**Six-axis welding robot arm**

**Who and why**
- For public vocational colleges and transport workshops, which buy by tender. They weld small steel batches and train operators.
- Their own staff do repairs, so interfaces must be standard and wear parts obtainable.
- A cheap to middle-priced product; 300 a year.

**What it must do**
- MIG/MAG welding, complete with wire spool, wire feeder and torch.
- Payload 6 kg, centred up to 100 mm ahead of the tool flange and 50 mm off its axis.
- Reach 1,435 mm from the base axis to the wrist centre.
- Serve two tables, 800 mm high, on opposite sides: at least 270° of turn.
- Main axes at least 120°/s, wrist axes at least 200°/s.
- Return to a taught point within ±0.1 mm.

**Where it stands**
- Bolted to concrete, on a patch no larger than 600 x 600 mm.
- At most 300 kg complete, with a full spool.
- Spatter, grinding dust and fume: IP54.

**What it must fit**
- Tool flange to ISO 9409-1-40-4-M6.
- Air-cooled 350 A torch with a 32 mm shank and Euro connector.
- 1.2 mm wire on 15 kg spools: 270 mm across, 100 mm wide, 52 mm bore.
- Separate control cabinet, 220 V three-phase, unplugged at the robot.

**Safety and service**
- ISO 10218-1. The arm stays put when power fails, and a runaway main axis is stopped mechanically.
- Welding current must never pass through the arm.
- The main wiring can be changed on site within a shift, without taking the base joint apart.

**Design reasoning**

**What the brief asks of each joint**

With the load, torch and brackets included, 210 mm ahead of J5 and 50 mm off axis, its lever is 216 mm. J5 holds 6 × 9.81 × 0.216 = 12.7 N m, plus about 0.6 N m for the wrist itself. J4 sees about the same when J5 is bent. J6 holds 6 × 9.81 × 0.05 = 2.9 N m. J2 has the hardest task: the whole arm stretched level.

**1. Reach from three links, with an offset elbow**

J2 stands 170 mm ahead of J1, the lower arm is 590 mm long, and the wrist lies 660 mm forward of J3 and 140 mm above it: 170 + 590 + √(660² + 140²) = 1,435 mm. The 140 mm rise lets the J4 motor lie above J3. On one line with J3, the motor and its socket (115 mm) would have to start beyond J3's 75 mm boss. The J4 drive would then move from 127 to at least 190 mm ahead of J3.

**2. J3's drive sits in the elbow**

A parallel link could drive the forearm from the turret and save J2 (2.9 + 4.7) × 9.81 × 0.59 = 44 N m. But a parallelogram meets a dead point within 180°, and J3 is to swing 193° with the torch fitted. I accept the 44 N m.

**3. Spool on the turret, feeder on the elbow**

A full spool on the elbow would cost J2 15.7 × 9.81 × 0.59 = 91 N m, so it hangs on the turret. The 6.5 kg feeder costs 38 N m there. It stays on the elbow because the torch hose then doesn't cross J2 and J3.

**4. Gearing that doesn't wander**

Three arc minutes of play in a planetary gearhead would be 1.25 mm at full reach. J1 to J3 therefore use cycloidal reducers, 121:1, and J4 to J6 strain-wave units. The reducer limits every axis:

| Axis | Motor × ratio | Reducer, rated |
|---|---|---|
| J1, J2 | 4.8 × 121 = 581 N m | 412 N m |
| J3 | 2.4 × 121 = 290 N m | 167 N m |
| J4 | 0.64 × 80 = 51 N m | 29 N m |
| J5 | 0.32 × 80 = 26 N m | 15 N m |
| J6 | 0.32 × 50 = 16 N m | 7 N m |

I estimate 410 N m at J2 and 130 N m at J3 with the arm stretched, the feeder aboard and, as a reserve, 6 kg on top of the torch. J2 then has only its 1,029 N m peak rating to accelerate with. The reducers' own bearings carry the links; at J4 and J5 a second bearing helps them.

**5. Iron up to the elbow, aluminium beyond**

Base, turret and lower arm are ductile iron, for stiffness. Elbow, forearm and wrist are A356, because iron at equal walls weighs 2.6 times as much and J2 has nothing to spare. The lower arm is a 60 mm deep box. If J2's peak moment acted at its upper window and only the 7 mm flanks carried it, they would see 1,029,000 / (60 × 7 × 95) = 26 MPa.

**6. A slim wrist**

A J5 motor on its pivot would stick out some 96 mm beside the wrist. It lies across the forearm instead, 210 mm behind the pivot, and drives through a 1:1 toothed belt. The J6 motor sits inside the wrist body.

**7. A pedestal for 800 mm tables**

J2 stands 600 + 445 = 1,045 mm above the floor. With the wire pointing straight down at table height, the wrist reaches about 1,400 mm out, with the forearm level and J5 58° down. Without the pedestal, J5's 75° limit would pull it back to less than 1,000 mm.

J2's peak moment plus about 100 kg at 170 mm makes 1.2 kN m. A 240 x 8 mm square tube tilts 0.07 mm at full reach under it; a 150 x 6 mm tube would tilt about 0.4 mm.

**8. Wires that roll instead of twisting**

- J1: a sleeved loop rolls in a ring-shaped chamber of the base. All five branches leave through one gland plate, which shuts a hatch in the turret's deck. The tested harness goes in and out whole, with J1 assembled.
- J4: a U rolls between barrel and hollow shaft.
- J5: the J6 lead rolls in a flat cassette.
- The lower arm's harness and the welding supply run outside, where they can be reached.

**9. Keeping 350 A out of the arm**

The wire is live back to the coil. Spool hub, conduit and feeder drive are insulated, the wire inlet sits in a 3 mm plastic bush, and a phenolic sleeve separates torch and holder.

**10. Stopping and holding**

Every motor has a spring-applied brake. J1 and J2 meet 40 mm polyurethane buffers just past their range. At J3 a lug squeezes a polyurethane block against a cast post. It isn't shown yet that these stops and the castings behind them can take a runaway axis: its energy at top speed, with full load and the arm stretched, must be worked out before release.

**Making 300 a year**

- Large bodies and covers: sand cast, then milled. This suits the volume and asks for draft, cores and machining stock.
- Plates and brackets: cut from sheet, with tapped holes where nuts can't be reached.
- Drive carriers, shafts, tool flange and insulator: turned.
- Pinions: hobbed, case-hardened and ground.
- Torch bracket and holder: milled from plate.
- Cable drums and cassette: turned or milled from acetal, on which the sleeved wires slide. Gaskets: cut from sheet.
- Pedestal: welded, then its top faced and tapped, since welding distorts it.
- Bought: motors, reducers, bearings, seals, connectors, feeder, spool holder and torch.

**Assembly and service**

1. Anchor the pedestal. Join turret and base through the J1 reducer, and bolt down the base.
2. Fit the J2 drive and lower arm, then the J1 motor from above.
3. Build elbow, J3 and J4 drives on the bench, with the wrist harness in place; bolt them to the arm.
4. Lower the main harness through the hatch.
5. Fit forearm, wrist, J6 drive and tool flange; tension the J5 belt.
6. Lay the J6 lead, plug up, grease and close the covers.
7. Mount the welding gear, and zero each axis with a blade in its pair of 3 mm notches. The links aren't dowelled, so an axis is zeroed again after dismantling.

**Check against the brief**

| Target | Verdict |
|---|---|
| Reach 1,435 mm | met |
| Payload 6 kg | to be tested: the wrist drives hold it at rest (J5 13.3 of 15 N m), but J2 is estimated at 410 of 412 N m, which must first be worked out from the real weights |
| Turn 270° | met: 330° |
| 120 and 200°/s | met at rated motor speed (2,984 rpm): 148°/s and at least 223°/s; the top speeds, from 175 and 330°/s up, need the motors above rated speed |
| ±0.1 mm | to be tested |
| Tables 800 mm high | met: torch straight down with the wrist about 1,400 mm out, J5 at 58° of its 75° |
| 600 x 600 mm patch | met: 540 x 540 mm |
| 300 kg | expected: arm 145 + pedestal 92 + welding gear with full spool 30 = 267 kg, by estimate; the supply hoses come on top, so the complete robot is to be weighed |
| IP54 | to be tested; the felt strip under the turret is the doubtful place, and must give way to a rubber lip seal if it leaks |
| Flange, torch, wire, supply | met: four M6 on a 40 mm circle; 32 mm torch seat, Euro connector; 52 mm spool bore on a 50 mm hub; two plugs to the cabinet, at most 7.5 A on 10 A contacts |
| ISO 10218-1 | brakes and stops provided, the stops' strength still to be worked out; to be assessed with the cabinet |
| Current kept out of the arm | insulated throughout; to be tested |
| Harness within a shift | access provided; time to be tested |
| Wear parts obtainable | belt, seals, stop buffers and hoses are catalogue parts; the J3 stop block and the harnesses are made for this arm, so the maker stocks them as spares, and their drawings are delivered with the robot |
| Cheap to middle price | not costed; needs a parts and labour costing at 300 a year |

**Trade-offs and open points**

- J2 has almost no holding margin at full stretch. This stays open: if the real weights bring it above 412 N m, it needs a larger reducer or a lighter forearm. So that the arm can't sink onto someone when power fails, every motor is specified with a brake for at least its rated torque. J2's needs 410 / 121 = 3.4 N m, which a brake of unstated torque might not hold; at 4.8 N m it holds 4.8 × 121 = 581 N m against the 410, and J3's 290 N m against 130.
- With the torch fitted, J3 to J6 keep to reduced ranges, to spare the hoses.
- The J6 lead rolls on a radius of only about 25 mm; its flexing life isn't known, and needs an endurance test over J5's full swing. The supply bow at J3 misses what it needs: it flexes as on about 88 mm, where 120 is usual. It carries 350 A, and broken strands would run hot, so before release it must be made long enough to flex on 120 mm over J3's 193°. Its length and the places of its two clips have to be worked out together, and checked to clear the spool, as it will then swing wider. Outside hoses are wearing parts.
- Motor phases inside the arm are unscreened. Whether they disturb the encoders is to be measured; if so, they need screened cable.
- The turret and elbow castings have heavy places far from the main risers, and need chills and small risers.

The model doesn't have the longer supply bow yet.

design.py (build123d, millimetres) builds the pieces and their assembly, and ends with product, the parts list, where each made piece names the folder of its shop programs. Part 1 of 5:

FILE: design.py
"""Six-axis MIG/MAG welding robot, 6 kg payload and 1,435 mm reach, on its pedestal, with spool, feeder and torch.

Each link has its own frame: x forward, y to the robot's left (the side of the shoulder motor), z up.
"""
import math
from collections import namedtuple
from functools import cache
from types import SimpleNamespace as Sizes

from build123d import *


# ---------------------------------------------------------------- how sizes are written
# An outline runs counter-clockwise round circles (u, v, radius); a negative radius is a hollow curve.
# Holes and seats go into their face. kind: "clear", "blind", "ream", "tap" (blind) or "tap through"; sink: a counterbore's (d, depth).
Holes = namedtuple("Holes", "face spots d depth kind sink fine", defaults=("clear", None, None))  # fine: the pitch, if not the usual one
Seat = namedtuple("Seat", "face steps ramp", defaults=(False,))  # steps: (diameter, depth from the face), widest first; ramp: an O-ring enters the last
Bow = namedtuple("Bow", "face radius angles width depth")  # a round-ended slot along an arc, counter-clockwise
Mark = namedtuple("Mark", "face angle floor mouth")  # a notch in a rim, from its floor's radius out into the open


def top(z, x=0, y=0):
    return Plane((x, y, z), (1, 0, 0), (0, 0, 1))  # u, v = x, y


def under(z, x=0, y=0):
    return Plane((x, y, z), (1, 0, 0), (0, 0, -1))  # u, v = x, -y


def left(y, x=0, z=0):
    return Plane((x, y, z), (1, 0, 0), (0, 1, 0))  # u, v = x, -z


def right(y, x=0, z=0):
    return Plane((x, y, z), (1, 0, 0), (0, -1, 0))  # u, v = x, z


def front(x, y=0, z=0):
    return Plane((x, y, z), (0, 1, 0), (1, 0, 0))  # u, v = y, z


def back(x, y=0, z=0):
    return Plane((x, y, z), (0, -1, 0), (-1, 0, 0))  # u, v = -y, z


def polar(radius, angle, u=0, v=0):
    return u + radius * math.cos(math.radians(angle)), v + radius * math.sin(math.radians(angle))


def ring(diameter, count, start=0):
    return [polar(diameter / 2, start + 360 * k / count) for k in range(count)]


def grid(width, height, u=0, v=0):
    return [(u + a * width / 2, v + b * height / 2) for a, b in ((1, 1), (-1, 1), (-1, -1), (1, -1))]


def oblong(u0, u1, v0, v1, r):
    return [(u0 + r, v0 + r, r), (u1 - r, v0 + r, r), (u1 - r, v1 - r, r), (u0 + r, v1 - r, r)]


def inset(outline, by):
    return [(u, v, r - by) for u, v, r in outline]


def flipped(spots):
    return [(u, -v) for u, v in spots]


CENTRE = [(0, 0)]

# ---------------------------------------------------------------- axes
PEDESTAL_H = 600
SHOULDER_X, SHOULDER_Z = 170, 445
ARM_L = 590
ELBOW_RISE = 140
FOREARM_L = 660
FLANGE_X = 110
# Angles count from the calibration pose (lower arm upright, forearm level); J2, J3 and J5 are positive forward and down.
POSE = {"J1": -60, "J2": 50, "J3": -15.5, "J4": 0, "J5": 57, "J6": 0}
TRAVEL = {"J1": (-165, 165), "J2": (-75, 135), "J3": (-170, 83), "J4": (-180, 180), "J5": (-130, 130), "J6": (-360, 360)}
# With feeder and torch fitted, the controller keeps to these. The torch's hose then twists 172 degrees a metre at most, bends on 120 mm or more,
# and its tail never points at the forearm; the lower arm stays short of the supply lines behind the feeder.
TORCH_LIMITS = {"J3": (-110, 83), "J4": (-60, 60), "J5": (-30, 75), "J6": (-100, 100)}
SPEED = {"J1": 175, "J2": 175, "J3": 185, "J4": 330, "J5": 360, "J6": 600}

# ---------------------------------------------------------------- shop sizes
DRAFT, BLEND = 1.5, 6
LEAN = math.tan(math.radians(DRAFT))
LEAD_IN, DRILL_POINT = 0.5, 0.3  # a 118 degree point is this part of the drill's diameter long
RAMP_L, RAMP_ANGLE = 2, 30  # leads an O-ring into its bore
RAMP_W = RAMP_L * math.tan(math.radians(RAMP_ANGLE))
SLIP, WIDE_SLIP = 0.04, 0.15  # a spigot is this much under a bored seat, and under a large milled one
# The reducers' crossed rollers locate J4 and J5 along their axes, so the support bearings slide on ground g6 journals.
JOURNAL_PLAY, BEARING_FLOAT, HOUSING_GRIP = 0.02, 0.5, 0.04
GASKET_T, GASKET_GAP = 1, 0.8
MARK_W, MARK_L = 3, 6  # each axis has a pair of notches, into which one gauge blade drops at its zero
PITCH = {3: 0.5, 4: 0.7, 5: 0.8, 6: 1, 8: 1.25, 10: 1.5, 12: 1.75, 14: 2, 16: 2, 20: 1.5}
CLEAR = {3: 3.4, 4: 4.5, 5: 5.5, 6: 6.6, 8: 9, 10: 11, 12: 13.5, 14: 15.5, 16: 18}
CAP_HEAD = {3: (5.5, 2.5), 4: (7, 3), 5: (8.5, 4), 6: (10, 5), 8: (13, 6), 10: (16, 8), 14: (21, 12), 16: (24, 14)}  # ISO 4762: head, key

# ---------------------------------------------------------------- bought drives
# AC servos with brake and absolute encoder. sockets: (distance behind the flange, height of the mouth, width, length).
SERVO_130 = Sizes(name="Servo 130", frame=130, corner=160, flange=12, stator=128, square=161, drum=(124, 198), cap=(84, 221), pilot=(110, 5), pcd=145, screw=8,
                  shaft=22, shaft_l=45, key=(6, 2.5, 24), end_screw=5, sockets=[(108, 78, 26, 0), (179, 76, 20, 0)])
SERVO_80 = Sizes(name="Servo 80", frame=80, corner=102, flange=8, stator=74, square=98, drum=(76, 114), cap=(62, 125), pilot=(70, 3), pcd=90, screw=5,
                 shaft=19, shaft_l=35, key=(6, 2.5, 18), end_screw=4, sockets=[(64, 52, 18, 13), (105, 48, 16, 10)])
SERVO_60 = Sizes(name="Servo 60", frame=60, corner=80, flange=7, stator=62, square=88, drum=(57, 98), cap=(50, 108), pilot=(50, 3), pcd=70, screw=4,
                 shaft=14, shaft_l=30, key=(5, 2, 16), end_screw=4, sockets=[])
SERVO_40 = Sizes(name="Servo 40", frame=40, corner=53, flange=5, stator=58, square=76, drum=(38, 86), cap=(35, 96), pilot=(30, 2.5), pcd=46, screw=3,
                 shaft=8, shaft_l=20, key=(3, 1.2, 12), end_screw=3, sockets=[(52, 25, 24, 9)])
SERVO_40L = Sizes(**{**vars(SERVO_40), "name": "Servo 40L", "sockets": [(52, 21, 8, 0)]})  # with a flying lead in place of the socket
REAR_SOCKET = (25, 10, 7)  # on the cap of the 60 mm servo
CAP_FLUTES, CAP_FLUTE_D, CAP_SCREW_PCD = 20, 6, 58  # on the cap of the 130 mm servo

# Two-stage cycloidal reducers of the 40E and 20E classes. Lengths count from the motor's flange face.
RV_40 = Sizes(servo=SERVO_130, start=45, seat=70, flange_t=24, end=104, face=110, flange=190, body=160, output=138, pcd=175, screw=8,
              out_pcd=90, out_screw=14, module=1, gear=(88, 98), o_ring=157, face_ring=132, screw_ring=16,
              sleeve=35, sleeve_end=53, seal=(35, 52, 7), wall=20)
RV_20 = Sizes(servo=SERVO_80, start=18, seat=35, flange_t=20, end=71, face=77, flange=145, body=122, output=110, pcd=134, screw=6,
              out_pcd=70, out_screw=10, module=0.8, gear=(58, 66), o_ring=119, face_ring=105, screw_ring=12,
              sleeve=30, sleeve_end=40, seal=(30, 47, 7), wall=16)
RV_SCREWS, RV_PINS, PINION_TEETH, SPUR_TEETH = 16, 40, 18, 54
RV_RATIO = 1 + RV_PINS * SPUR_TEETH // PINION_TEETH
RV_SPIGOT = 4  # the output stands this deep in its link
BACKLASH, KEY_PLAY, CRANK_D, ECCENTRIC_D = 0.08, 0.3, 16, 26
RUN_OUT_W, RUN_OUT_DEPTH = 5, 3.5  # a groove at the floor of a pinion's bore, into which keyway and grinding wheel run out
PINION_RING_D, PINION_RING_T = {4: 8, 5: 9}, 1  # DIN 7603, by thread: keeps the grease out of the bore of a pinion's screw
O_RING_CORD, O_RING_AT = 2, 8  # in a groove of the case, this far before the flange
FACE_CORD, FACE_GROOVE = 1.5, 1.2  # the O-ring in the carrier's face, and its groove's depth
PLUG_M, PLUG_PITCH, PLUG_L, PLUG_RING_T = 8, 1, 8, 1  # DIN 908 on a DIN 7603 ring
PORT_PLUG = Sizes(m=PLUG_M, pitch=PLUG_PITCH, length=8, key=4)  # DIN 906, flush
DRAIN_PLUG = Sizes(m=14, pitch=1.5, length=10, key=7)  # DIN 906, flush
NIPPLE_THREAD = 5.5  # DIN 71412 B

# Strain-wave units with crossed-roller output bearing. Lengths count from the seat of the flange.
WAVE_J4 = Sizes(servo=SERVO_60, ratio=80, plate=12, flange=79, flange_t=8, pcd=71, screw=4, pilot=54, body=62, body_l=29,
                output=38, face=34, out_pcd=27, out_screw=5, generator=42, face_ring=58, centre_ring=9)
WAVE_J6 = Sizes(servo=SERVO_40, ratio=50, plate=8, flange=72, flange_t=7, pcd=65, screw=3, pilot=38, body=58, body_l=31,
                output=36, face=36, out_pcd=17, out_screw=4, generator=33, face_ring=52, centre_ring=8)
WAVE_J5 = Sizes(ratio=80, flange=80, flange_t=5, pcd=74, screw=3, body=66, body_l=7, output=58, face=11, out_pcd=48, out_screw=3,
                generator=38, face_ring=62)
WAVE_SCREWS, WAVE_OUT_SCREWS, WAVE_PILOT_L, OUTPUT_SPIGOT, FLEXSPLINE_T = 8, 6, 2, 3, 0.6

# ---------------------------------------------------------------- pedestal
FLOOR_W, FLOOR_T = 540, 15
ANCHOR_SPOTS = grid(290, 476) + grid(476, 290)
COLUMN_W, COLUMN_WALL, COLUMN_R = 240, 8, 14
TOP_W, TOP_T = 336, 19  # milled flat from 20 mm plate
COLUMN_H = PEDESTAL_H - FLOOR_T - TOP_T
GUSSET_W, GUSSET_H, GUSSET_T, GUSSET_LAND = 146, 210, 12, 14
BOLT_SQUARE = 300
VENT_D = 40
FLOOR_HOLES = Holes(top(FLOOR_T), ANCHOR_SPOTS, CLEAR[16], FLOOR_T)
TOP_HOLES = Holes(top(TOP_T), grid(BOLT_SQUARE, BOLT_SQUARE), 16, TOP_T, "tap through")

# ---------------------------------------------------------------- base
FOOT_W, FOOT_T, FOOT_PAD, FOOT_RELIEF, FOOT_WASHER_T = 340, 22, 68, 5, 3
DATUM_X = FOOT_W / 2 - 2  # the foot's front edge is milled, to line the robot up by
DRUM_R, DRUM_H, DRUM_WALL, BASE_FLOOR = 158, 172, 8, 21
J1_MOTOR_Z = 215
POST_Z = J1_MOTOR_Z - RV_40.face
POST_R, POST_ROOM_R, POST_WALL, POST_CEILING = 75, 62, 20, 83
BOX_X, BOX_W, BOX_H = -266, 200, 126  # connector box
BOX_MOUTH_W, BOX_MOUTH_H, BOX_MID = 164, 88, 66
PANEL_W, PANEL_H, PANEL_T = 192, 120, 6
PANEL_SPOTS = grid(178, 106) + grid(60, 106)
# The J1 grease goes in over the reducer, and leaves under a spur gear, down a rib of the post and out through the foot.
DRAIN_Y, DRAIN_Z, DRAIN_D, DRAIN_RIB = 58, 18, 10, 13
# The J1 and J2 buffers stand on cast shoulders, and are struck square, this far past the working range.
BUFFER_D, BUFFER_H, BUFFER_M, BUFFER_STUD, OVERRUN = 40, 20, 8, 9, 1
J1_LUG_R, J1_LUG_W, J1_LUG_Z = 234, 44, 136
J1_STOP_ANGLE, J1_STOP_Z = TRAVEL["J1"][1] + OVERRUN, 151
LOOP_R = 127  # the harness lies on this radius in the base
# The base's clip and earth screw lie within a hand's reach of the connector box, and under the deck's hatch with J1 at -60.
BASE_CLIP_ANGLE, BASE_CLIP_Z = 184, 24
LINER_T, LINER_START, LINER_ARC = 0.5, 216, 224  # the loop rolls on this, not on the casting's skin
BASE_EARTH_AT, BASE_EARTH_Z = polar(112, 150), 32
EARTH_M, EARTH_BOSS_R, EARTH_FACE = 4, 9, (24, 2)  # spot-faced and left bare
TRUNK_CLIP = Sizes(bore=21, width=16, reach=19, screw=6)
HOSE_CLIP = Sizes(bore=22, width=20, reach=24, screw=6)
PACKAGE_CLIP = Sizes(bore=38, width=20, reach=32, screw=6)
SUPPLY_CLIP = Sizes(bore=24, width=20, reach=26, screw=6)
LOOP_CLIP = Sizes(bore=7, width=10, reach=11, screw=4)
WIRE_CLIP = Sizes(bore=5, width=8, reach=9, screw=3)
CLIP_BAND, CLIP_TAB = 2, 2


def output_spots(rv):
    """Two groups of three, between the spur gears."""
    return [polar(rv.out_pcd / 2, side + step) for side in (90, 270) for step in (-30, 0, 30)]


def ring_seats(rv, seat):
    """A counterbore for an O-ring round each output screw keeps the grease out of its hole."""
    return Holes(seat.face.offset(-RV_SPIGOT), output_spots(rv), CLEAR[rv.out_screw], FACE_GROOVE, sink=(rv.screw_ring + 2 * FACE_CORD, FACE_GROOVE))


def crank_spots(rv):
    return ring(rv.module * (PINION_TEETH + SPUR_TEETH), 2)


def case_spots(rv):
    return ring(rv.pcd, RV_SCREWS, 180 / RV_SCREWS)


def servo_spots(servo, turn=0):
    return ring(servo.pcd, 4, 45 + turn)


def wave_spots(diameter):
    return ring(diameter, WAVE_SCREWS, 180 / WAVE_SCREWS)


def wave_output_spots(wave):
    return ring(wave.out_pcd, WAVE_OUT_SCREWS, 180 / WAVE_OUT_SCREWS)


def earth_hole(face, spot):
    return Holes(face, [spot], EARTH_M, 12, "tap", EARTH_FACE)


def port(face, plug, depth):
    """A drilled grease passage, and the thread of its plug."""
    return Holes(face, CENTRE, plug.m - plug.pitch, depth, "blind"), Holes(face, CENTRE, plug.m, plug.length + 3, "tap", fine=plug.pitch)


def buffer_hole(at, normal, pull):
    """The thread of a buffer's stud, square to a cast face with its draft."""
    return Holes(Plane(at, z_dir=Vector(normal) + Vector(pull) * LEAN), CENTRE, BUFFER_M, BUFFER_STUD + 2, "tap")


def past_lug(side, gap, along=0):
    """The spot that far before the flank of the turret's lug, at one end of J1."""
    return polar(J1_LUG_W / 2 + gap, side * (J1_STOP_ANGLE + 90), *polar(J1_LUG_R + along, side * J1_STOP_ANGLE))


J1_STOP = [(*past_lug(side, BUFFER_H + 4, end * BUFFER_D / 2), 4) for side, end in ((1, -1), (1, 1), (-1, 1), (-1, -1))]
J1_BUFFERS = [buffer_hole((*past_lug(side, BUFFER_H), J1_STOP_Z), polar(1, side * (J1_STOP_ANGLE - 90)), (0, 0, 1)) for side in (1, -1)]
DRAIN = (Holes(top(POST_Z), [(0, DRAIN_Y)], DRAIN_D, POST_Z - DRAIN_Z, "blind"),
         *port(left(FOOT_W / 2, z=DRAIN_Z), DRAIN_PLUG, FOOT_W / 2 - DRAIN_Y + 1))
J1_MARK_ANGLE = 96
BASE_MARK = Mark(top(DRUM_H), J1_MARK_ANGLE, DRUM_R - 2, DRUM_R + 4)
BASE_SEAT = Seat(top(POST_Z + RV_SPIGOT).rotated((0, 0, 90)), [(RV_40.output, RV_SPIGOT)])
BASE_HOLES = {
    "foot": Holes(top(FOOT_T), grid(BOLT_SQUARE, BOLT_SQUARE), CLEAR[16], FOOT_T, sink=(32, 2)),
    "jack": Holes(under(0), grid(250, BOLT_SQUARE), 10, FOOT_T, "tap through"),
    "reducer": ring_seats(RV_40, BASE_SEAT)._replace(depth=POST_WALL),
    "screw heads": Holes(under(POST_CEILING).rotated((0, 0, 90)), output_spots(RV_40), CLEAR[14], POST_WALL, sink=(25, POST_Z - POST_WALL - POST_CEILING)),
    "clip": Holes(under(FOOT_RELIEF), flipped([polar(LOOP_R - TRUNK_CLIP.reach, BASE_CLIP_ANGLE)]), 6, BASE_CLIP_Z - FOOT_RELIEF, "tap through"),
    "earth": earth_hole(top(BASE_EARTH_Z), BASE_EARTH_AT),
    "panel": Holes(back(BOX_X, z=BOX_MID), PANEL_SPOTS, 5, 11, "tap"),
}

# ---------------------------------------------------------------- turret
SKIRT_Z, DECK_Z, DECK_T = DRUM_H + 2, 228, 10
FELT_T = 3  # closes the gap under the skirt
HEAD_R, HEAD_LEFT, HEAD_RIGHT = 102, 60, -58
J2_MOTOR_Y, RECESS_D = 44, 168
HEAD_ROOM_D = 180
PILLAR_LEFT, PILLAR_RIGHT, TURRET_WALL = 56, -40, 9
PILLAR_WALL = 16  # under the J2 reducer
PILLAR = [(182, 282, 78), (248, 440, 12), (96, 440, 12), (96, 216, 12)]
WING_SIDE = [(181, 283, 77), (246, 356, 12), (104, 338, 30), (-48, 308, 12), (-48, 218, 12)]
WING_PLAN = [(246, 20, 12), (246, 46, 12), (8, 66, 60), (-58, 122, 4), (-58, 112, 4), (40, 68, -40), (90, 14, 6)]
PILLAR_WINDOW = oblong(-14, 34, 296, 380, 7)
EYE = [(160, 537, 10), (104, 563, 10), (82, 560, 10), (82, 470, 10)]  # lifting lug
EYE_HOLE = [(114, 549, 4), (102, 557, 4), (88, 555, 4), (88, 528, 4)]
EYE_Y = (-9, 9)
J1_LUG = oblong(J1_LUG_R - 20, J1_LUG_R + 20, J1_LUG_Z, 270, 8)
BUTTRESS, BUTTRESS_D = [(24, 224, 8), (112, 224, 8), (112, 360, 8), (18, 382, 8)], (168, 200)  # runs from the pillar round the J1 motor
DECK_RIB_ANGLES, DECK_RIB_T, DECK_RIB_Z = (-44, -14, 36, 56), 10, 194
J2_STOP_AT, ARM_FLANK, J2_STOP_T, J2_STOP_Y = 125, 63, 18, -90  # the lower arm's flanks strike the buffers
# For each end of J2: the lower arm's plane there, and the flank that leads.
J2_STOPS = [(Plane(right(0, SHOULDER_X, SHOULDER_Z).location * Rot(0, 0, 90 - end + side * OVERRUN)), side) for end, side in zip(TRAVEL["J2"], (1, -1))]
J2_BUFFERS = [buffer_hole(arm.from_local_coords((J2_STOP_AT, side * (ARM_FLANK + BUFFER_H), -J2_STOP_Y)), arm.y_dir * -side, arm.z_dir) for arm, side in J2_STOPS]
J2_STRUT = oblong(J2_STOP_AT - 9, J2_STOP_AT + 9, -198, -90, 6)  # carries the front buffer's shoulder down to the deck
# The J2 and J3 grease goes in on the motor's side of the reducer, and leaves by a plug in the lower arm.
J2_PORT = port(Plane(right(14, SHOULDER_X, SHOULDER_Z).location * Rot(0, 0, 174) * front(HEAD_R + 1).location), PORT_PLUG, 15)
TURRET_MARKS = [Mark(under(SKIRT_Z), -J1_MARK_ANGLE, BASE_MARK.floor, BASE_MARK.mouth), Mark(right(HEAD_RIGHT, SHOULDER_X, SHOULDER_Z), 68, HEAD_R - 2.5, HEAD_R + 4)]
ZERO_PAD = oblong(-30, -2, 186, 208, 4)  # over the J1 zero mark
SPOOL_PAD_Y, SPOOL_PAD = 129, oblong(-56, 14, 236, 314, 8)
SPOOL_PAD_AT = (-21, 275)
SPOOL_PAD_SPOTS = grid(40, 48, *SPOOL_PAD_AT)
BELL_D, BELL_NECK, BELL_ROOM_D, BELL_ROOF, BELL_PORT_PCD = 162, 34, 152, 24, 143  # carries the J1 motor
NIPPLE_TURN, NIPPLE_SCOOP_D = 10, 26  # the J1 nipple points past the buttress, and the deck is scooped for the gun
# The main harness is made up on a plate with a gland for each branch, and goes in and out by the hatch that this plate shuts.
HATCH_R, HATCH_ANGLES, HATCH_Z = 120, (142, 244), DECK_Z - 2
HATCH, HATCH_SEAT = Bow(top(DECK_Z), HATCH_R, HATCH_ANGLES, 42, DECK_T + 6), Bow(top(DECK_Z), HATCH_R, HATCH_ANGLES, 76, DECK_Z - HATCH_Z)
GLAND_PLATE_W, GLAND_PLATE_T = 66, 6
GLAND_PLATE_Z = HATCH_Z + GASKET_GAP
HATCH_SPOTS = [polar(HATCH_R + side * 27, angle) for side in (-1, 1) for angle in range(HATCH_ANGLES[0], HATCH_ANGLES[1] + 1, 34)]
HATCH_SPOTS += [polar(27, angle + side * 90, *polar(HATCH_R, angle)) for angle, side in zip(HATCH_ANGLES, (-1, 1))]
DECK_GLANDS = {"arm": (199, 25), "J1 encoder": (182, 12), "J1 power": (169, 16), "J2 power": (153, 16), "J2 encoder": (140, 12)}  # angle and thread
GLANDS = {32: Sizes(flats=38, thread=8, height=26, bore=22), 25: Sizes(flats=32, thread=8, height=26, bore=22),
          16: Sizes(flats=21, thread=8, height=24, bore=13), 12: Sizes(flats=14, thread=6, height=19, bore=4.4)}
GLAND_PITCH = 1.5
TURRET_EARTH_R, TURRET_EARTH_ANGLE, TURRET_EARTH_Z = 114, 222, (194, 214)  # on a ledge in the hatch
TURRET_CLIP_ANGLE, DECK_CLIP_AT = 237, (0, -112)
CLIP_POST = Sizes(m=6, flats=10, height=40, stud=8, thread=12)  # hangs the loop's upper clip from the gland plate
PACKAGE_CLIP_R, PACKAGE_CLIP_ANGLE, PACKAGE_CLIP_SLANT = 135, 218, 80
TURRET_SEATS = {
    "J1 bell": Seat(under(J1_MOTOR_Z - BELL_NECK), [(BELL_D, 22)]),
    "J2 reducer": Seat(right(HEAD_RIGHT, SHOULDER_X, SHOULDER_Z), [(RV_40.flange + 2, J2_MOTOR_Y - HEAD_RIGHT - RV_40.seat),
                                                                   (RV_40.body, J2_MOTOR_Y - HEAD_RIGHT - RV_40.start)], ramp=True),
    "J2 motor": Seat(left(J2_MOTOR_Y, SHOULDER_X, SHOULDER_Z), [(SERVO_130.pilot[0], 6), (RV_40.seal[1], 16), (44, RV_40.wall)]),
}
TURRET_HOLES = {
    "J1 reducer": Holes(TURRET_SEATS["J1 bell"].face, case_spots(RV_40), 8, 18, "tap"),
    "J2 reducer": Holes(right(J2_MOTOR_Y - RV_40.seat, SHOULDER_X, SHOULDER_Z), case_spots(RV_40), 8, 15, "tap"),
    "J2 motor": Holes(TURRET_SEATS["J2 motor"].face, servo_spots(SERVO_130), 8, 16, "tap"),
    "spool": Holes(left(SPOOL_PAD_Y), flipped(SPOOL_PAD_SPOTS), 8, 21, "tap through"),
    "hose": Holes(under(DECK_Z - DECK_T), flipped([DECK_CLIP_AT]), 6, DECK_T, "tap through"),
    "hatch": Holes(top(HATCH_Z), HATCH_SPOTS, 4, 10, "tap"),
    "earth": earth_hole(top(TURRET_EARTH_Z[1]), polar(TURRET_EARTH_R, TURRET_EARTH_ANGLE)),
}
HATCH_SCREWS = Holes(top(GLAND_PLATE_T), HATCH_SPOTS, CLEAR[4], GLAND_PLATE_T)
GLAND_PLATE_HOLES = {
    **{branch: Holes(top(GLAND_PLATE_T), [polar(HATCH_R, angle)], m, GLAND_PLATE_T, "tap through", fine=GLAND_PITCH) for branch, (angle, m) in DECK_GLANDS.items()},
    "clips": Holes(top(GLAND_PLATE_T), [polar(LOOP_R - TRUNK_CLIP.reach, TURRET_CLIP_ANGLE), polar(PACKAGE_CLIP_R, PACKAGE_CLIP_ANGLE)], 6, GLAND_PLATE_T, "tap through"),
}

# ---------------------------------------------------------------- lower arm
ARM_LEFT, ARM_RIGHT, ARM_WALL, ARM_EDGE = -62, -122, 7, 9
ARM_MID = (ARM_LEFT + ARM_RIGHT) / 2
ARM = [(0, 0, 98), (125, -162, -100), (505, -148, -100), (ARM_L, 0, 62), (505, 148, -100), (125, 162, -100)]
ARM_WINDOWS = [oblong(x - 36, x + 36, -26, 26, 14) for x in (237, 418)]
ARM_BUMP = [(88, 50, 7), (106, 55, 7), (90, 64, 7)]  # on the upper flank, beside the head
ARM_ROOM_END = 474
J3_MOTOR_Y = -13
J2_FACE_Y, J3_FACE_Y = J2_MOTOR_Y - RV_40.face, J3_MOTOR_Y - RV_20.face
ARM_STEP_R = 78  # clears the case of the J3 reducer
HUB_WALL = {"J1": POST_WALL, "J2": 20, "J3": 16}
HUB_POCKET_D = {"J2": 120, "J3": 92}
# J3 stops on a polyurethane block round a cast post: a lug of the elbow squeezes it square against the post, and the screw only keeps it on.
J3_STOP_AT, BUMPER_L, BUMPER_W, BUMPER_H = 97, 38, 50, 15
J3_BUMPER = (ARM_L - J3_STOP_AT, 0)
STOP_POST = oblong(-15, 15, -7, 7, 4)
BUMPER_OUTLINE, BUMPER_WINDOW = oblong(-BUMPER_L / 2, BUMPER_L / 2, -BUMPER_W / 2, BUMPER_W / 2, 3), inset(STOP_POST, -0.2)
BUMPER_M, BUMPER_SCREW_L, BUMPER_WASHER = 6, 12, (6.4, 18, 1.6)  # ISO 7380 on an ISO 7093 washer
ARM_CLIP_X = (300, 356)
ARM_PAD_AT, ARM_PAD_R, ARM_PAD_H = 121, 12, 7  # carries the J2 zero mark
J3_MARK_ANGLE = 22.5
ARM_MARKS = [Mark(left(ARM_LEFT + ARM_PAD_H), 90 - TURRET_MARKS[1].angle, ARM_PAD_AT, ARM_PAD_AT - ARM_PAD_R - 3),
             Mark(left(ARM_LEFT, ARM_L), 180 - J3_MARK_ANGLE, ARM_STEP_R + 3, ARM_STEP_R - 3)]
ARM_SEATS = {"J2": Seat(left(ARM_LEFT), [(RV_40.output, RV_SPIGOT)]), "J3": Seat(left(J3_FACE_Y + RV_SPIGOT, ARM_L), [(RV_20.output, RV_SPIGOT)])}
ARM_HOLES = {
    "J2": Holes(right(J2_FACE_Y - HUB_WALL["J2"]), output_spots(RV_40), CLEAR[14], HUB_WALL["J2"]),
    "J3": Holes(right(J3_FACE_Y - HUB_WALL["J3"], ARM_L), output_spots(RV_20), CLEAR[10], HUB_WALL["J3"]),
    "J2 rings": ring_seats(RV_40, ARM_SEATS["J2"]),
    "J3 rings": ring_seats(RV_20, ARM_SEATS["J3"]),
    "J2 grease": Holes(right(J2_FACE_Y - HUB_WALL["J2"]), crank_spots(RV_40), PLUG_M, HUB_WALL["J2"], "tap through", fine=PLUG_PITCH),
    "J3 grease": Holes(right(J3_FACE_Y - HUB_WALL["J3"], ARM_L), crank_spots(RV_20), PLUG_M, HUB_WALL["J3"], "tap through", fine=PLUG_PITCH),
    "bumper": Holes(left(ARM_LEFT + BUMPER_H), flipped([J3_BUMPER]), BUMPER_M, BUMPER_SCREW_L, "tap"),
    "tooling": Holes(left(ARM_LEFT), [(J3_BUMPER[0], 16)] + ring(164, 3), 6.8, ARM_LEFT - ARM_RIGHT),
    "clip": Holes(right(ARM_RIGHT), [(x, -HOSE_CLIP.reach) for x in ARM_CLIP_X] + [(sum(ARM_CLIP_X) / 2, 20)], 6, 12, "tap"),
}

# ---------------------------------------------------------------- elbow
ELBOW = [(0, -1, 61), (42, 194, 18), (-58, 188, 24), (-70, 146, 34), (-70, -8, 34), (-50, -30, 32)]
ELBOW_LEFT, ELBOW_RIGHT, ELBOW_WALL = 74, -40, 6
NOSE_R, NOSE_X, NOSE_ROOM_R = 72, 260, 65
J3_BOSS_R = 75
KEEL = [(60, -8, 8), (122, 12, -48), (246, 70, 8), (246, 84, 8), (60, 84, 8)]  # rib under the nose
KEEL_W = 24
RIM_BEAD = oblong(52, 72, 58, 160, 8)  # before the cover
# For each end of J3: the lower arm's plane there, and the lug that meets the bumper.
# Both are buttressed into the nose, and the lower one stands out a little below the keel
J3_STOPS = [Plane(right(0).location * Rot(0, 0, 270 + end + side * OVERRUN)) for end, side in zip(TRAVEL["J3"], (-1, 1))]
LUG_FACE, LUG_Y, LUG_ROOM_R = BUMPER_W / 2 + 4, ARM_LEFT + 2, 77
J3_LUGS = [[(86, -84, 4), (102, -84, 4), (112, -LUG_FACE, 4), (76, -LUG_FACE, 4)], [(50, LUG_FACE, 4), (112, LUG_FACE, 4), (112, 38, 4), (50, 50, 4)]]
EAR_ANGLE, EAR_AT, EAR_R, EAR_Y = 10, (65, 90), 13, (-42, 8)  # takes the transit brace
LID_H, LID_WALL, LID_EDGE = 46, 4, 14
LID_CREASE_Z, LID_SLOPE = 168, 32  # the cover leans in above this height
LID_BULGE, LID_BULGE_H = (-46, 6, 42), 4
LID_SPOTS = [(50, 62), (50, 152), (-10, 201), (-93, 146), (-93, 50), (-42, -51)]
LID_BOSS_R, LID_GRIP = 7, 19
LID_HOLES = Holes(left(LID_H), flipped(LID_SPOTS), CLEAR[5], LID_H, sink=(10, LID_H - LID_GRIP))
FEEDER_PAD_Z, FEEDER_PAD_SPOTS = 217, grid(66, 32, -4)
FEEDER_PAD_X, FEEDER_PAD_W = (-50, 42), 56
FEEDER_PAD = oblong(*FEEDER_PAD_X, -FEEDER_PAD_W / 2, FEEDER_PAD_W / 2, 10)
GLAND_FACE, GLAND_M = right(-75, 94, 100), 32  # the harness enters here, by a hole that passes its plugs
SENSOR_SPOT, SENSOR_M, SENSOR_SOCKET = (-36, 30), 20, (-8, 16)  # M12 socket beside the gland: its back and its mouth
GLAND_BOSS = [(0, 0, 22), (*SENSOR_SPOT, 15)]
BARREL_D, BARREL_BORE, BARREL_FLANGE, BARREL_FLANGE_T, BARREL_X = 112, 102, 135, 6, 127  # holds the J4 drive
CARRIER_T, CARRIER_L, BARREL_PCD = 9, 26, 124
BARREL_SPOTS = [polar(BARREL_PCD / 2, side + step) for side in (90, 270) for step in (-64, -12, 12, 64)]  # between the collar's screws
J4_BEARING, J4_SEAL = (60, 78, 10), (70, 90, 10)
J4_BEARING_X = NOSE_X - 23
J4_SEAT_X = BARREL_X + WAVE_J4.plate
# The wrist harness crosses J4 as a sleeved U, which rolls between a liner in the barrel and a drum on the shaft, from a clip on each. Windows pass its plugs.
BARREL_FLAT, BARREL_WINDOW = 40, oblong(-14, 50, -10, 36, 6)  # over the axis; across and along it
GUIDE_D, GUIDE_WALL, GUIDE_Z, GUIDE_HUB_Z, GUIDE_FLAT = 76, 4, (-6, 59), 25, 36  # z counts from the shaft's seat
GUIDE_NOTCH, GUIDE_NOTCH_FLOOR, GUIDE_CLIP_Z = oblong(9, 50, 30, 72, 8), -11, 42
GUIDE_PAD, SHAFT_WINDOW = oblong(-22, 22, GUIDE_CLIP_Z - 7, 72, 8), oblong(-9, 9, 32, 58, 5)
J3_SEAL_Z = 8  # in front of the motor's flange
J3_PORT = port(Plane(right(-27.5).location * Rot(0, 0, 247.5) * front(J3_BOSS_R).location), PORT_PLUG, 23)
# A plate behind the cover holds the plugs of the wrist's and the sensor's wires, and the main harness is tied to it. No two plugs in the elbow are of one size.
PLUG_PLATE = [(43, 82, 7), (32, 104, 6), (-30, 120, -10), (-47, 195, 7), (-74, 168, 6), (-86, 118, -6), (-87, 105, 7), (18, 90, -8)]
PLUG_PLATE_Y, PLUG_PLATE_T, LEDGE_T, LEDGE_FACE = 36, 2, 18, (18, 2)
PLATE_PLUG_X, PLATE_PLUGS = -60, {"sensor": (124, 2), "wrist power": (142, 6), "wrist signal": (160, 8)}  # z, and pins to a row
ELBOW_LEDGES, ELBOW_EARTH = [(PLUG_PLATE[0], 0), (PLUG_PLATE[3], 90), (PLUG_PLATE[6], 180)], ((-84, 74, EARTH_BOSS_R), 180)  # and the way to the wall
ELBOW_MARKS = [Mark(right(J3_MOTOR_Y - RV_20.seat), 270 + J3_MARK_ANGLE, J3_BOSS_R - 3.5, J3_BOSS_R + 3), Mark(front(NOSE_X, z=ELBOW_RISE), 180, NOSE_R - 2, NOSE_R + 3)]
ELBOW_SEATS = {
    "J3 reducer": Seat(right(J3_MOTOR_Y - RV_20.seat), [(RV_20.body, RV_20.seat - RV_20.wall)], ramp=True),
    "J3 seal": Seat(right(J3_MOTOR_Y - RV_20.wall), [(RV_20.seal[1], RV_20.wall - J3_SEAL_Z), (40, RV_20.wall - 4)]),
    "J3 motor": Seat(left(J3_MOTOR_Y), [(SERVO_80.pilot[0], 4)]),
    "J4 barrel": Seat(front(NOSE_X, z=ELBOW_RISE), [(BARREL_FLANGE + 1, CARRIER_T + BARREL_FLANGE_T), (BARREL_D, 34)]),
}
ELBOW_HOLES = {
    "J3 reducer": Holes(ELBOW_SEATS["J3 reducer"].face, case_spots(RV_20), 6, 13, "tap"),
    "tooling": Holes(ELBOW_SEATS["J3 reducer"].face, case_spots(RV_20)[3:9:2], 5, RV_20.seat),
    "J3 motor": Holes(ELBOW_SEATS["J3 motor"].face, servo_spots(SERVO_80, 45), 5, 10, "tap"),
    "J4 barrel": Holes(front(NOSE_X - CARRIER_T - BARREL_FLANGE_T, z=ELBOW_RISE), BARREL_SPOTS, 4, 11, "tap"),
    "cover": Holes(left(ELBOW_LEFT), flipped(LID_SPOTS), 5, 12, "tap"),
    "plug plate": Holes(left(PLUG_PLATE_Y + LEDGE_FACE[1]), flipped([ledge[:2] for ledge, _ in ELBOW_LEDGES]), 4, 12, "tap", LEDGE_FACE),
    "earth": earth_hole(left(PLUG_PLATE_Y + LEDGE_FACE[1]), *flipped([ELBOW_EARTH[0][:2]])),
    "feeder": Holes(top(FEEDER_PAD_Z), FEEDER_PAD_SPOTS, 8, 16, "tap through"),
    "brace": Holes(left(EAR_Y[1]), flipped([polar(EAR_AT[1], EAR_ANGLE)]), 8, 16, "tap"),
    "harness": Holes(GLAND_FACE, CENTRE, GLAND_M - GLAND_PITCH, 45),
    "sensor wires": Holes(GLAND_FACE, [SENSOR_SPOT], SENSOR_M - PITCH[SENSOR_M], 31),
    "sensor": Holes(GLAND_FACE, [SENSOR_SPOT], SENSOR_M, 11, "tap"),
    "gland": Holes(GLAND_FACE, CENTRE, GLAND_M, 11, "tap", fine=GLAND_PITCH),
}

# ---------------------------------------------------------------- forearm (x counts from J3)
SHAFT_D, SHAFT_BORE, SHAFT_WEB, SHAFT_FLANGE, SHAFT_FACE_X = 45, 37, 6, 130, 271  # J4 shaft
COLLAR_R, COLLAR_X = 70, (NOSE_X + 1, 283)
COLLAR_GRIP = COLLAR_X[1] - SHAFT_FACE_X
COLLAR_SPOTS = [polar(59, side + step) for side in (90, 270) for step in (-24, 0, 24)]
NECK_R, NECK_END, NECK_BORE, SCREW_FACE_R = (50, 42), 392, (60, 44), 53
FLUTE_AT, FLUTE_X = 23, (294, 372)
FOREARM = [(378, -12, 20), (430, -1, 46), (FOREARM_L, 0, 46), (430, 1, 46), (378, 12, 20)]
FOREARM_SIDE, FORK_GAP, FORK_X = 51, 78, 580
FOREARM_ROOM, FOREARM_ROOM_Y = [(402, -12, 12), (436, -16, 24), (555, -21, 18), (555, 21, 18), (436, 16, 24), (402, 12, 12)], (-43, 33)
FOREARM_MOUTH = oblong(408, 562, -29, 29, 14)
COVER_H, COVER_WALL, COVER_EDGE, COVER_BOSS_R, COVER_GRIP = 20, 4, 15, 6, 5
# A side cover stands on a land round each screw. Its gasket is of closed-cell foam, which the overhanging nose squeezes as far as the screws do.
COVER_LAND_D, COVER_GAP, FOAM_T = 7, 1, 1.5
COVER_SPOTS = [(367, 0), (430, 38), (525, 38), (620, 38), (620, -38), (525, -38), (430, -38)]
COVER = inset(FOREARM, 1.4)
COVER_HOLES = Holes(left(COVER_H), COVER_SPOTS, CLEAR[4], COVER_H + COVER_GAP, sink=(8, COVER_H - COVER_GRIP))
COVER_RELIEF = (83, 6)  # milled in the nose, round the input cap and its screw heads
BELT_WINDOW = oblong(510, 562, -29, 29, 12)
BELT_PITCH, BELT_W, BELT_TEETH, PULLEY_TEETH = 3, 9, 170, 30  # HTD 3M
BELT_SPAN = BELT_PITCH * (BELT_TEETH - PULLEY_TEETH) / 2
J5_MOTOR_X, J5_MOTOR_Y, J5_SEAT_Y = FOREARM_L - BELT_SPAN, 41, 46
MOTOR_PLATE, MOTOR_PLATE_T, MOTOR_PLATE_SPOTS, BELT_TAKE_UP = oblong(-46, 46, -26, 26, 8), 3, grid(78, 32), 2
MOTOR_POCKET = oblong(J5_MOTOR_X - 50, J5_MOTOR_X + 50, -29, 29, 10)
MOTOR_WINDOW = oblong(J5_MOTOR_X - 30, J5_MOTOR_X + 30, -23, 23, 6)
PULLEY_Y, PULLEY_L, PULLEY_FLANGE = 54, 12, 32
J5_BEARING = (40, 52, 7)
# The J5 wave generator runs in two sealed bearings, one in the reducer's output and one in a cap, which take the belt's pull.
INPUT_BEARING, INPUT_BOSS_D, INPUT_SHOULDER_D, INPUT_FLOAT = (8, 19, 6), 25, 10.5, 0.1
CAP_T, CAP_LIP, CAP_SPIGOT, CAP_BORE = 2.5, 1, 1.5, 16
INPUT_KEY = (3, 6)  # DIN 6885 A, side and length; as wide as the servo's key, so that both pulleys are alike
J5_CASE_SPOTS = ring(WAVE_J5.pcd, WAVE_SCREWS)  # clear of the belt
WIRE_CLIP_SPOTS = [(464, -34), (464, 34)]  # before the plugs of the J5 and J6 motors
# The J6 motor's sleeved lead winds less than a turn onto a drum on the trunnion, and what J5 pays out rolls as a U in a cassette on the right cheek.
# The hood clamps the U's fixed end; from there it curls down through the tray, which holds it on the cheek. u and v count from J5.
LEAD_DRUM_D, LEAD_D, LEAD_GRIP, CURL_R = 44, 5.4, 5, 19
LEAD_R = (LEAD_DRUM_D + LEAD_D) / 2
TRAY_T, HOOD_T, HOOD_ROOM_H, HOOD_EDGE, CURL_U = 6.5, 8, 6.5, 1, -57
CURL_AT = (CURL_U, CURL_R - LEAD_R)
U_END, U_ROOM_V, LANE_W = -112, (-32.5, 29), 8  # the lead leans on one straight wall from the drum to the U
U_ROOM_R, DRUM_WAY_R = (U_ROOM_V[1] - U_ROOM_V[0]) / 2, U_ROOM_V[1] + 0.1
CASSETTE_FLANK = [(U_END, 0, 34.5), (-51, -31.5, 3), (COVER_SPOTS[4][0] - FOREARM_L, COVER_SPOTS[4][1], -7.5), (-29, -31, 3)]  # round a boss of the cover
CASSETTE = [(-150, 0, 6), *CASSETTE_FLANK, (0, 0, 33), *[(u, -v, r) for u, v, r in CASSETTE_FLANK[::-1]]]
CASSETTE_SPOTS = {"cheek": [(CURL_U + 6, CURL_AT[1]), (-37, 15)], "tray": [CASSETTE[0][:2]]}  # by what their screws go into
HOOD_ROOMS = [[(0, 0, DRUM_WAY_R)], [(U_END, sum(U_ROOM_V) / 2, U_ROOM_R), (CURL_U - 6, U_ROOM_V[0] + 6, 6), (CURL_U - 6, U_ROOM_V[1] - 6, 6)],
              [(u, U_ROOM_V[1] - LANE_W / 2, LANE_W / 2) for u in (CURL_U - 9, 0)]]
HOOD_CURL, TRAY_CURL = Bow(top(LEAD_GRIP, *CURL_AT), CURL_R, (-100, 90), LEAD_D, LEAD_GRIP), Bow(top(TRAY_T, *CURL_AT), CURL_R, (-45, 90), 9, TRAY_T)
TRAY_GROOVE = [(u, CURL_AT[1] + CURL_R, LEAD_D / 2) for u in (-118, CURL_U)]
FOREARM_MARKS = [Mark(back(COLLAR_X[0]), 0, COLLAR_R - 2, COLLAR_R + 3), Mark(right(-FOREARM_SIDE, FOREARM_L), 0, 43.5, 49)]
RETAINER_D, RETAINER_PCD, RETAINER_T = 70, 62, 2
FOREARM_SEATS = {
    "shaft": Seat(back(COLLAR_X[0]), [(SHAFT_FLANGE, SHAFT_FACE_X - COLLAR_X[0])]),
    "J5 reducer": Seat(left(FOREARM_SIDE, FOREARM_L), [(WAVE_J5.flange + 1, FOREARM_SIDE - J5_SEAT_Y), (WAVE_J5.body, FOREARM_SIDE - FORK_GAP / 2)]),
    "J5 bearing": Seat(right(-FOREARM_SIDE, FOREARM_L), [(J5_BEARING[1], J5_BEARING[2]), (48, FOREARM_SIDE - FORK_GAP / 2)]),
}
FOREARM_HOLES = {
    "shaft": Holes(back(SHAFT_FACE_X), COLLAR_SPOTS, CLEAR[6], COLLAR_GRIP + 1),
    "left cover": Holes(left(FOREARM_SIDE), COVER_SPOTS, 4, 7, "tap"),
    "right cover": Holes(right(-FOREARM_SIDE), COVER_SPOTS, 4, 7, "tap"),
    "J5 reducer": Holes(left(J5_SEAT_Y, FOREARM_L), J5_CASE_SPOTS, 3, J5_SEAT_Y - FORK_GAP / 2, "tap through"),
    "motor plate": Holes(left(J5_MOTOR_Y, J5_MOTOR_X), MOTOR_PLATE_SPOTS, 4, J5_MOTOR_Y - FOREARM_ROOM_Y[1], "tap through"),
    "retainer": Holes(right(-FOREARM_SIDE, FOREARM_L), ring(RETAINER_PCD, 4, 45), 3, 7, "tap"),
    "clip": Holes(right(-FOREARM_SIDE), WIRE_CLIP_SPOTS, 3, 7, "tap"),
    "cassette": Holes(right(-FOREARM_SIDE, FOREARM_L), CASSETTE_SPOTS["cheek"], 3, 7.5, "tap"),
}

# ---------------------------------------------------------------- wrist (x counts from J5)
WRIST_R, WRIST_X, WRIST_BOSS_R, WRIST_SIDE = 38, (-53, 52), 34, 38
WRIST_ROOM_R, WRIST_WALL, WRIST_SPIGOT_Y = 25.5, 6, 35
TRUNNION_BORE, TRUNNION_PCD, TRUNNION_HEAD = 24, 32, (LEAD_DRUM_D, TRAY_T)
TRUNNION_PLAY = 0.6  # lets the trunnion line up with its bearing before its screws are tightened
J6_SPIGOT_D, J6_MOTOR_BORE = 59, (55, 79)
LEAD_DRUM_H, LEAD_BEND_R, LEAD_TURN = 8.5, 18, 20  # the drum clamps the J6 motor's lead on the trunnion's head
WRIST_MARK = Mark(front(WRIST_X[1]), 180, WRIST_R - 2, WRIST_R + 3)
WRIST_SEATS = {
    "J5 reducer": Seat(left(WRIST_SIDE), [(WAVE_J5.output, WRIST_SIDE - WRIST_SPIGOT_Y)]),
    "trunnion": Seat(right(-WRIST_SIDE), [(J5_BEARING[0] + TRUNNION_PLAY, WRIST_SIDE - WRIST_SPIGOT_Y)]),
    "J6 plate": Seat(front(WRIST_X[1]), [(J6_SPIGOT_D, 3), J6_MOTOR_BORE]),
}

WRIST_HOLES = {
    "J5 reducer": Holes(left(WRIST_SPIGOT_Y), wave_spots(WAVE_J5.out_pcd), 3, 6, "tap"),
    "bearing relief": Holes(left(WRIST_SPIGOT_Y), CENTRE, CAP_BORE, 1, sink=(CAP_BORE, 1)),
    "trunnion": Holes(right(-WRIST_SPIGOT_Y), ring(TRUNNION_PCD, 4, 45), 3, 7.5, "tap"),
    "wires": Holes(right(-WRIST_SPIGOT_Y), CENTRE, TRUNNION_BORE, 12),
    "J6 reducer": Holes(front(WRIST_X[1]), wave_spots(WAVE_J6.pcd), 3, 11, "tap"),
}
J6_SEAT_X = WRIST_X[1] + WAVE_J6.plate
FLANGE_D, FLANGE_PCD, FLANGE_RECESS, DOWEL_D = 50, 40, (25, 10), 6  # ISO 9409-1-40-4-M6
FLANGE_T = FLANGE_X - J6_SEAT_X - WAVE_J6.face
FLANGE_WEB = FLANGE_T - FLANGE_RECESS[1]
J6_RIM = WAVE_J6.plate + WAVE_J6.flange_t
FLANGE_MARK, J6_PLATE_MARK = Mark(under(-OUTPUT_SPIGOT), 180, FLANGE_D / 2 - 2, FLANGE_D / 2 + 3), Mark(top(J6_RIM), 0, WRIST_R - 0.8, WRIST_R + 3)
FLANGE_HOLES = {
    "tool": Holes(top(FLANGE_T), ring(FLANGE_PCD, 4, 45), 6, 9, "tap"),
    "dowel": Holes(top(FLANGE_T), [(0, FLANGE_PCD / 2)], DOWEL_D, 6, "ream"),
    "reducer": Holes(top(FLANGE_WEB), wave_output_spots(WAVE_J6), CLEAR[WAVE_J6.out_screw], FLANGE_WEB),
}

# ---------------------------------------------------------------- turned carriers of the drives (z counts from the motor's flange)
BELL_HOLES = {
    "motor": Holes(under(0), servo_spots(SERVO_130), 8, 16, "tap"),
    "reducer": Holes(top(RV_40.seat), case_spots(RV_40), CLEAR[8], RV_40.seat - BELL_NECK),
    "grease": Holes(under(0), ring(BELL_PORT_PCD, 2, 90), PLUG_M, BELL_ROOF, "tap through", fine=PLUG_PITCH),  # nipple and vent, beside the motor
}
BARREL_L = NOSE_X - CARRIER_T - BARREL_X
BARREL_HOLES = {
    "motor": Holes(under(0), servo_spots(SERVO_60), 4, WAVE_J4.plate, "tap through"),
    "reducer": Holes(under(0), wave_spots(WAVE_J4.pcd), 4, WAVE_J4.plate, "tap through"),
    "clip": Holes(left(BARREL_FLAT, z=WAVE_J4.plate / 2), CENTRE, LOOP_CLIP.screw, 9.5, "tap"),
    "flange": Holes(top(BARREL_L), BARREL_SPOTS, CLEAR[4], BARREL_FLANGE_T),
}
CARRIER_HOLES = Holes(top(CARRIER_L), BARREL_SPOTS, CLEAR[4], CARRIER_T, sink=(8, 4.5))
SHAFT_X = J4_SEAT_X + WAVE_J4.face
SHAFT_L = SHAFT_FACE_X - SHAFT_X
SHAFT_HOLES = {
    "reducer": Holes(under(0), wave_output_spots(WAVE_J4), CLEAR[WAVE_J4.out_screw], SHAFT_WEB),
    "guide": Holes(left(SHAFT_D / 2, z=GUIDE_CLIP_Z), CENTRE, LOOP_CLIP.screw, 5, "tap through"),
    "forearm": Holes(top(SHAFT_L), COLLAR_SPOTS, 6, 9, "tap through"),
    "barrel screws": Holes(top(SHAFT_L), BARREL_SPOTS, 9, 9),  # notches that pass them
}
GUIDE_HOLE = Holes(left(GUIDE_FLAT, z=GUIDE_CLIP_Z), CENTRE, CLEAR[LOOP_CLIP.screw], GUIDE_FLAT - SHAFT_BORE / 2)  # one screw holds clip and drum
J6_PLATE_HOLES = {
    "motor": Holes(under(0), servo_spots(SERVO_40), 3, WAVE_J6.plate, "tap through"),
    "reducer": Holes(under(0), wave_spots(WAVE_J6.pcd), CLEAR[3], WAVE_J6.plate),
}
TRUNNION_L = FOREARM_SIDE - WRIST_SPIGOT_Y + BEARING_FLOAT + TRUNNION_HEAD[1]
TRUNNION_HOLES = Holes(top(TRUNNION_L), WRIST_HOLES["trunnion"].spots, CLEAR[3], TRUNNION_L, sink=(6, 3.2))
LEAD_DRUM_HOLES = Holes(top(LEAD_DRUM_H), ring(TRUNNION_PCD, 2, 90 - LEAD_TURN), CLEAR[3], LEAD_DRUM_H, sink=(6, 3.2))
LEAD_DRUM_THREADS = Holes(top(TRUNNION_L), ring(TRUNNION_PCD, 2, 90), 3, 7, "tap")
LEAD_BEND = (0, LEAD_BEND_R - LEAD_R - 0.3)  # the groove's centre
LEAD_GROOVE = Bow(top(LEAD_GRIP, *LEAD_BEND), LEAD_BEND_R, (100, 270), LEAD_D, LEAD_GRIP)
LEAD_MOUTH = Holes(under(0), [(-TRUNNION_BORE / 2, -2)], 6, LEAD_GRIP, sink=(6, LEAD_GRIP))  # blunts the edge between bore and groove
HOOD_HOLES = {into: Holes(top(HOOD_T), spots, CLEAR[3], HOOD_T, sink=(6, 4.5)) for into, spots in CASSETTE_SPOTS.items()}
TRAY_HOLES = {
    "cheek": Holes(top(TRAY_T), CASSETTE_SPOTS["cheek"], CLEAR[3], TRAY_T),
    "hood": Holes(top(TRAY_T), CASSETTE_SPOTS["tray"], 3, TRAY_T, "tap through"),
    "retainer screws": Holes(under(0), FOREARM_HOLES["retainer"].spots, 7, 5.2, sink=(7, 5.2)),
}
DRUM_ROOM_D, TRAY_RECESS = LEAD_DRUM_D + 1.5, (RETAINER_D + 1, RETAINER_T)
CAP_HOLES = Holes(top(CAP_T), J5_CASE_SPOTS, CLEAR[WAVE_J5.screw], CAP_T)

# ---------------------------------------------------------------- connector plate (u, v as seen from behind the robot
SOCKET_SPOTS, SOCKET_CUT, SOCKET_SCREWS = [(-58, 0), (4, 0)], (35, 62), (32, 83)  # heavy-duty housing, size 10B
SOCKET_FLANGE, SOCKET_BODY, LEVER_W = (43, 93, 4), (43, 73, 28), 57
BOARD_W, BOARD_H, BOARD_T, BOARD_AT = 52, 76, 1.6, (52, 0)
STANDOFF = Sizes(m=3, flats=5.5, height=10, stud=6, thread=6)
BOARD_SPOTS = grid(BOARD_W - 9, BOARD_H - 9)
CELL_X = (-16, 2.5)
CELL_HOLDER_SPOTS = [(x + side * 6, side * 23.3) for x in CELL_X for side in (-1, 1)]
SOCKET_DEPTH, LOCK_WASHER_T, EARTH_LUG_T = 12, 0.6, 0.8

# ---------------------------------------------------------------- welding gear
SPOOL_AT, SPOOL_D, SPOOL_W, SPOOL_BORE, COIL_D = (-195, 396), 270, 100, 52, 244
SPOOL_PLATE_T, GUARD_R, GUARD_T, SPOOL_LIFT = 8, 146, 3, 13
SPOOL_PLATE = [(8, 244, 10), (8, 306, 10), (-70, 356, -30), (*SPOOL_AT, 42), (-132, 246, 12)]
SPOOL_HUB_D, SPOOL_PIN_D = 50, 9  # EN ISO 544 spindle
HOOD_ANGLES = (12, 140)  # the wire leaves behind the hood
WIRE_D, WIRE_GUIDE = 1.2, (136, 255)  # direction from the spool's axis, and distance to the conduit's coupling
INLET_AIM, STAY_ANGLE, STAY_D, STAY_T = 114, 133, 8, 4  # the inlet faces the tangent of a half-full coil
INLET_D, INLET_EYE = 14, (-15, -7)
INLET_BUSH_T = 3  # the wire is live back to the coil, so its brass inlet sits in a plastic bush, clear of the earthed stay
INLET_BUSH = (INLET_EYE[0] - INLET_BUSH_T, INLET_EYE[1] + INLET_BUSH_T)
WIRE_INLET = Plane((*polar(WIRE_GUIDE[1], -WIRE_GUIDE[0]), SPOOL_LIFT + SPOOL_W / 2), z_dir=(*polar(1, -INLET_AIM), 0))
FEEDER_X, FEEDER_Y, FEEDER_Z = (-170, 106), (-36, 65), (256, 440)  # the top
FEEDER_RAIL, FEEDER_RAIL_T, FEEDER_OUTLET_Z = 18, 5, 391
INLET_L, FEEDER_INLETS = 20, {"wire": (0, FEEDER_OUTLET_Z, 16), "current": (42, 280, 28), "gas": (42, 338, 14), "control": (42, 312, 20)}  # y, z, d
STAND_T, STAND_BEND_R, STAND_X, STAND_LIP, STAND_LEG_W = 5, 7.5, (-108, 100), 31, 26
FEEDER_SPOTS = [(x, y) for x in (STAND_X[0] - 34, STAND_X[1] - 22) for y in (FEEDER_Y[0] - 12.5, FEEDER_Y[1] + 12.5)]
TORCH_TILT, TORCH_AT = 10, (245, 77)  # the torch's axis at the holder, from J5
TORCH_PLACE = Pos(TORCH_AT[0], 0, TORCH_AT[1]) * Rot(0, TORCH_TILT, 0)
BRACKET_W, BRACKET_FOOT, BRACKET_HEEL, BRACKET_LEG, BRACKET_KNEE = 48, 24, -32, (-48, -26), 33
HOLDER_T, HOLDER_BORE, HOLDER_SLIT = 22, 36, 2
SHANK_D, INSULATOR_COLLAR = 32, (60, 8)  # the insulator keeps the welding current out of the arm
TORCH_PIN_D, TORCH_PIN_L, TORCH_PIN_R = 4, 10, 23  # one pin clocks the insulator on the holder, and the torch's own clocks it on the insulator
INSULATOR_HOLES = [Holes(face, [(0, TORCH_PIN_R)], TORCH_PIN_D, TORCH_PIN_L / 2, "ream") for face in (under(HOLDER_T), top(HOLDER_T + INSULATOR_COLLAR[1]))]
HOLDER = [(-18, -42, 6), (18, -42, 6), (0, 0, 24), (22, 27, -8), (10, 33, 4), (-10, 33, 4), (-22, 27, -8), (0, 0, 24)]
HOLDER_HOLES = {
    "bracket": Holes(top(HOLDER_T), [(-13, -37), (13, -37)], CLEAR[6], HOLDER_T, sink=(11, 7)),
    "pin": Holes(top(HOLDER_T), [(0, -TORCH_PIN_R)], TORCH_PIN_D, TORCH_PIN_L / 2 + 1, "ream"),
    "clamp": Holes(front(14), [(29, HOLDER_T / 2)], CLEAR[5], 14),
    "thread": Holes(front(-HOLDER_SLIT / 2), [(29, HOLDER_T / 2)], 5, 14, "tap through"),
}
BRACKET_HOLES = {
    "flange": Holes(back(FLANGE_X), FLANGE_HOLES["tool"].spots, CLEAR[6], BRACKET_FOOT),
    "dowel": Holes(back(FLANGE_X), FLANGE_HOLES["dowel"].spots, DOWEL_D, 7, "ream"),
    "holder": Holes(Plane(TORCH_PLACE * front(0).location), HOLDER_HOLES["bracket"].spots, 6, 13, "tap"),
    "button": Holes(Plane(TORCH_PLACE * top(BRACKET_LEG[1]).location), [(-34, 0)], 12, BRACKET_LEG[1] - BRACKET_LEG[0], "tap through"),
}
NECK_D, NECK_START, NECK_STRAIGHT, NECK_BEND, NECK_BEND_R, NECK_TAIL = 19, 135, 182, 22, 100, 60


# ================================================================ features
UP = (Align.CENTER, Align.CENTER, Align.MIN)
DOWN = (Align.CENTER, Align.CENTER, Align.MAX)
CUT = Mode.SUBTRACT


def sketch(outline, plane=Plane.XY):
    """The face inside an outline: arcs on its circles, and tangents between them."""
    normals = []
    for (u0, v0, r0), (u1, v1, r1) in zip(outline, outline[1:] + outline[:1]):
        normals.append(math.degrees(math.atan2(v1 - v0, u1 - u0) - math.acos((r0 - r1) / math.hypot(u1 - u0, v1 - v0))))
    with BuildSketch(plane) as face:
        with BuildLine():
            for k, (u, v, r) in enumerate(outline):
                come, go, (u1, v1, r1) = normals[k - 1], normals[k], outline[(k + 1) % len(outline)]
                turn = (go - come) % 360 - (360 if r < 0 else 0)
                ThreePointArc(polar(r, come, u, v), polar(r, come + turn / 2, u, v), polar(r, go, u, v))
                Line(polar(r, go, u, v), polar(r1, go, u1, v1))
        make_face()
    return face.sketch


def prism(plane, outline, height, draft=0, edge=0):
    """An outline (or one circle) drawn out from its plane, with draft and a rounded far edge."""
    way = plane.z_dir * math.copysign(1, height)
    with BuildPart() as body:
        if len(outline) == 1:
            u, v, r = outline[0]
            add(turned([(0, 0), (r, 0), (r - abs(height) * math.tan(math.radians(draft)), height), (0, height)], plane * Pos(u, v)))
        else:
            face = sketch(outline, plane).face()
            extrude(face if face.normal_at().dot(way) > 0 else -face, abs(height), taper=draft)
        if edge:
            fillet(body.faces().sort_by(Axis(plane.origin, way))[-1].edges(), edge)
    return body.part


def slab(outline, y0, y1, parting=0, edge=0):
    """A cast body between two sides, with draft both ways from the parting."""
    with BuildPart() as body:
        for y in (y0, y1):
            add(prism(right(parting), outline, parting - y, DRAFT, edge))
    return body.part
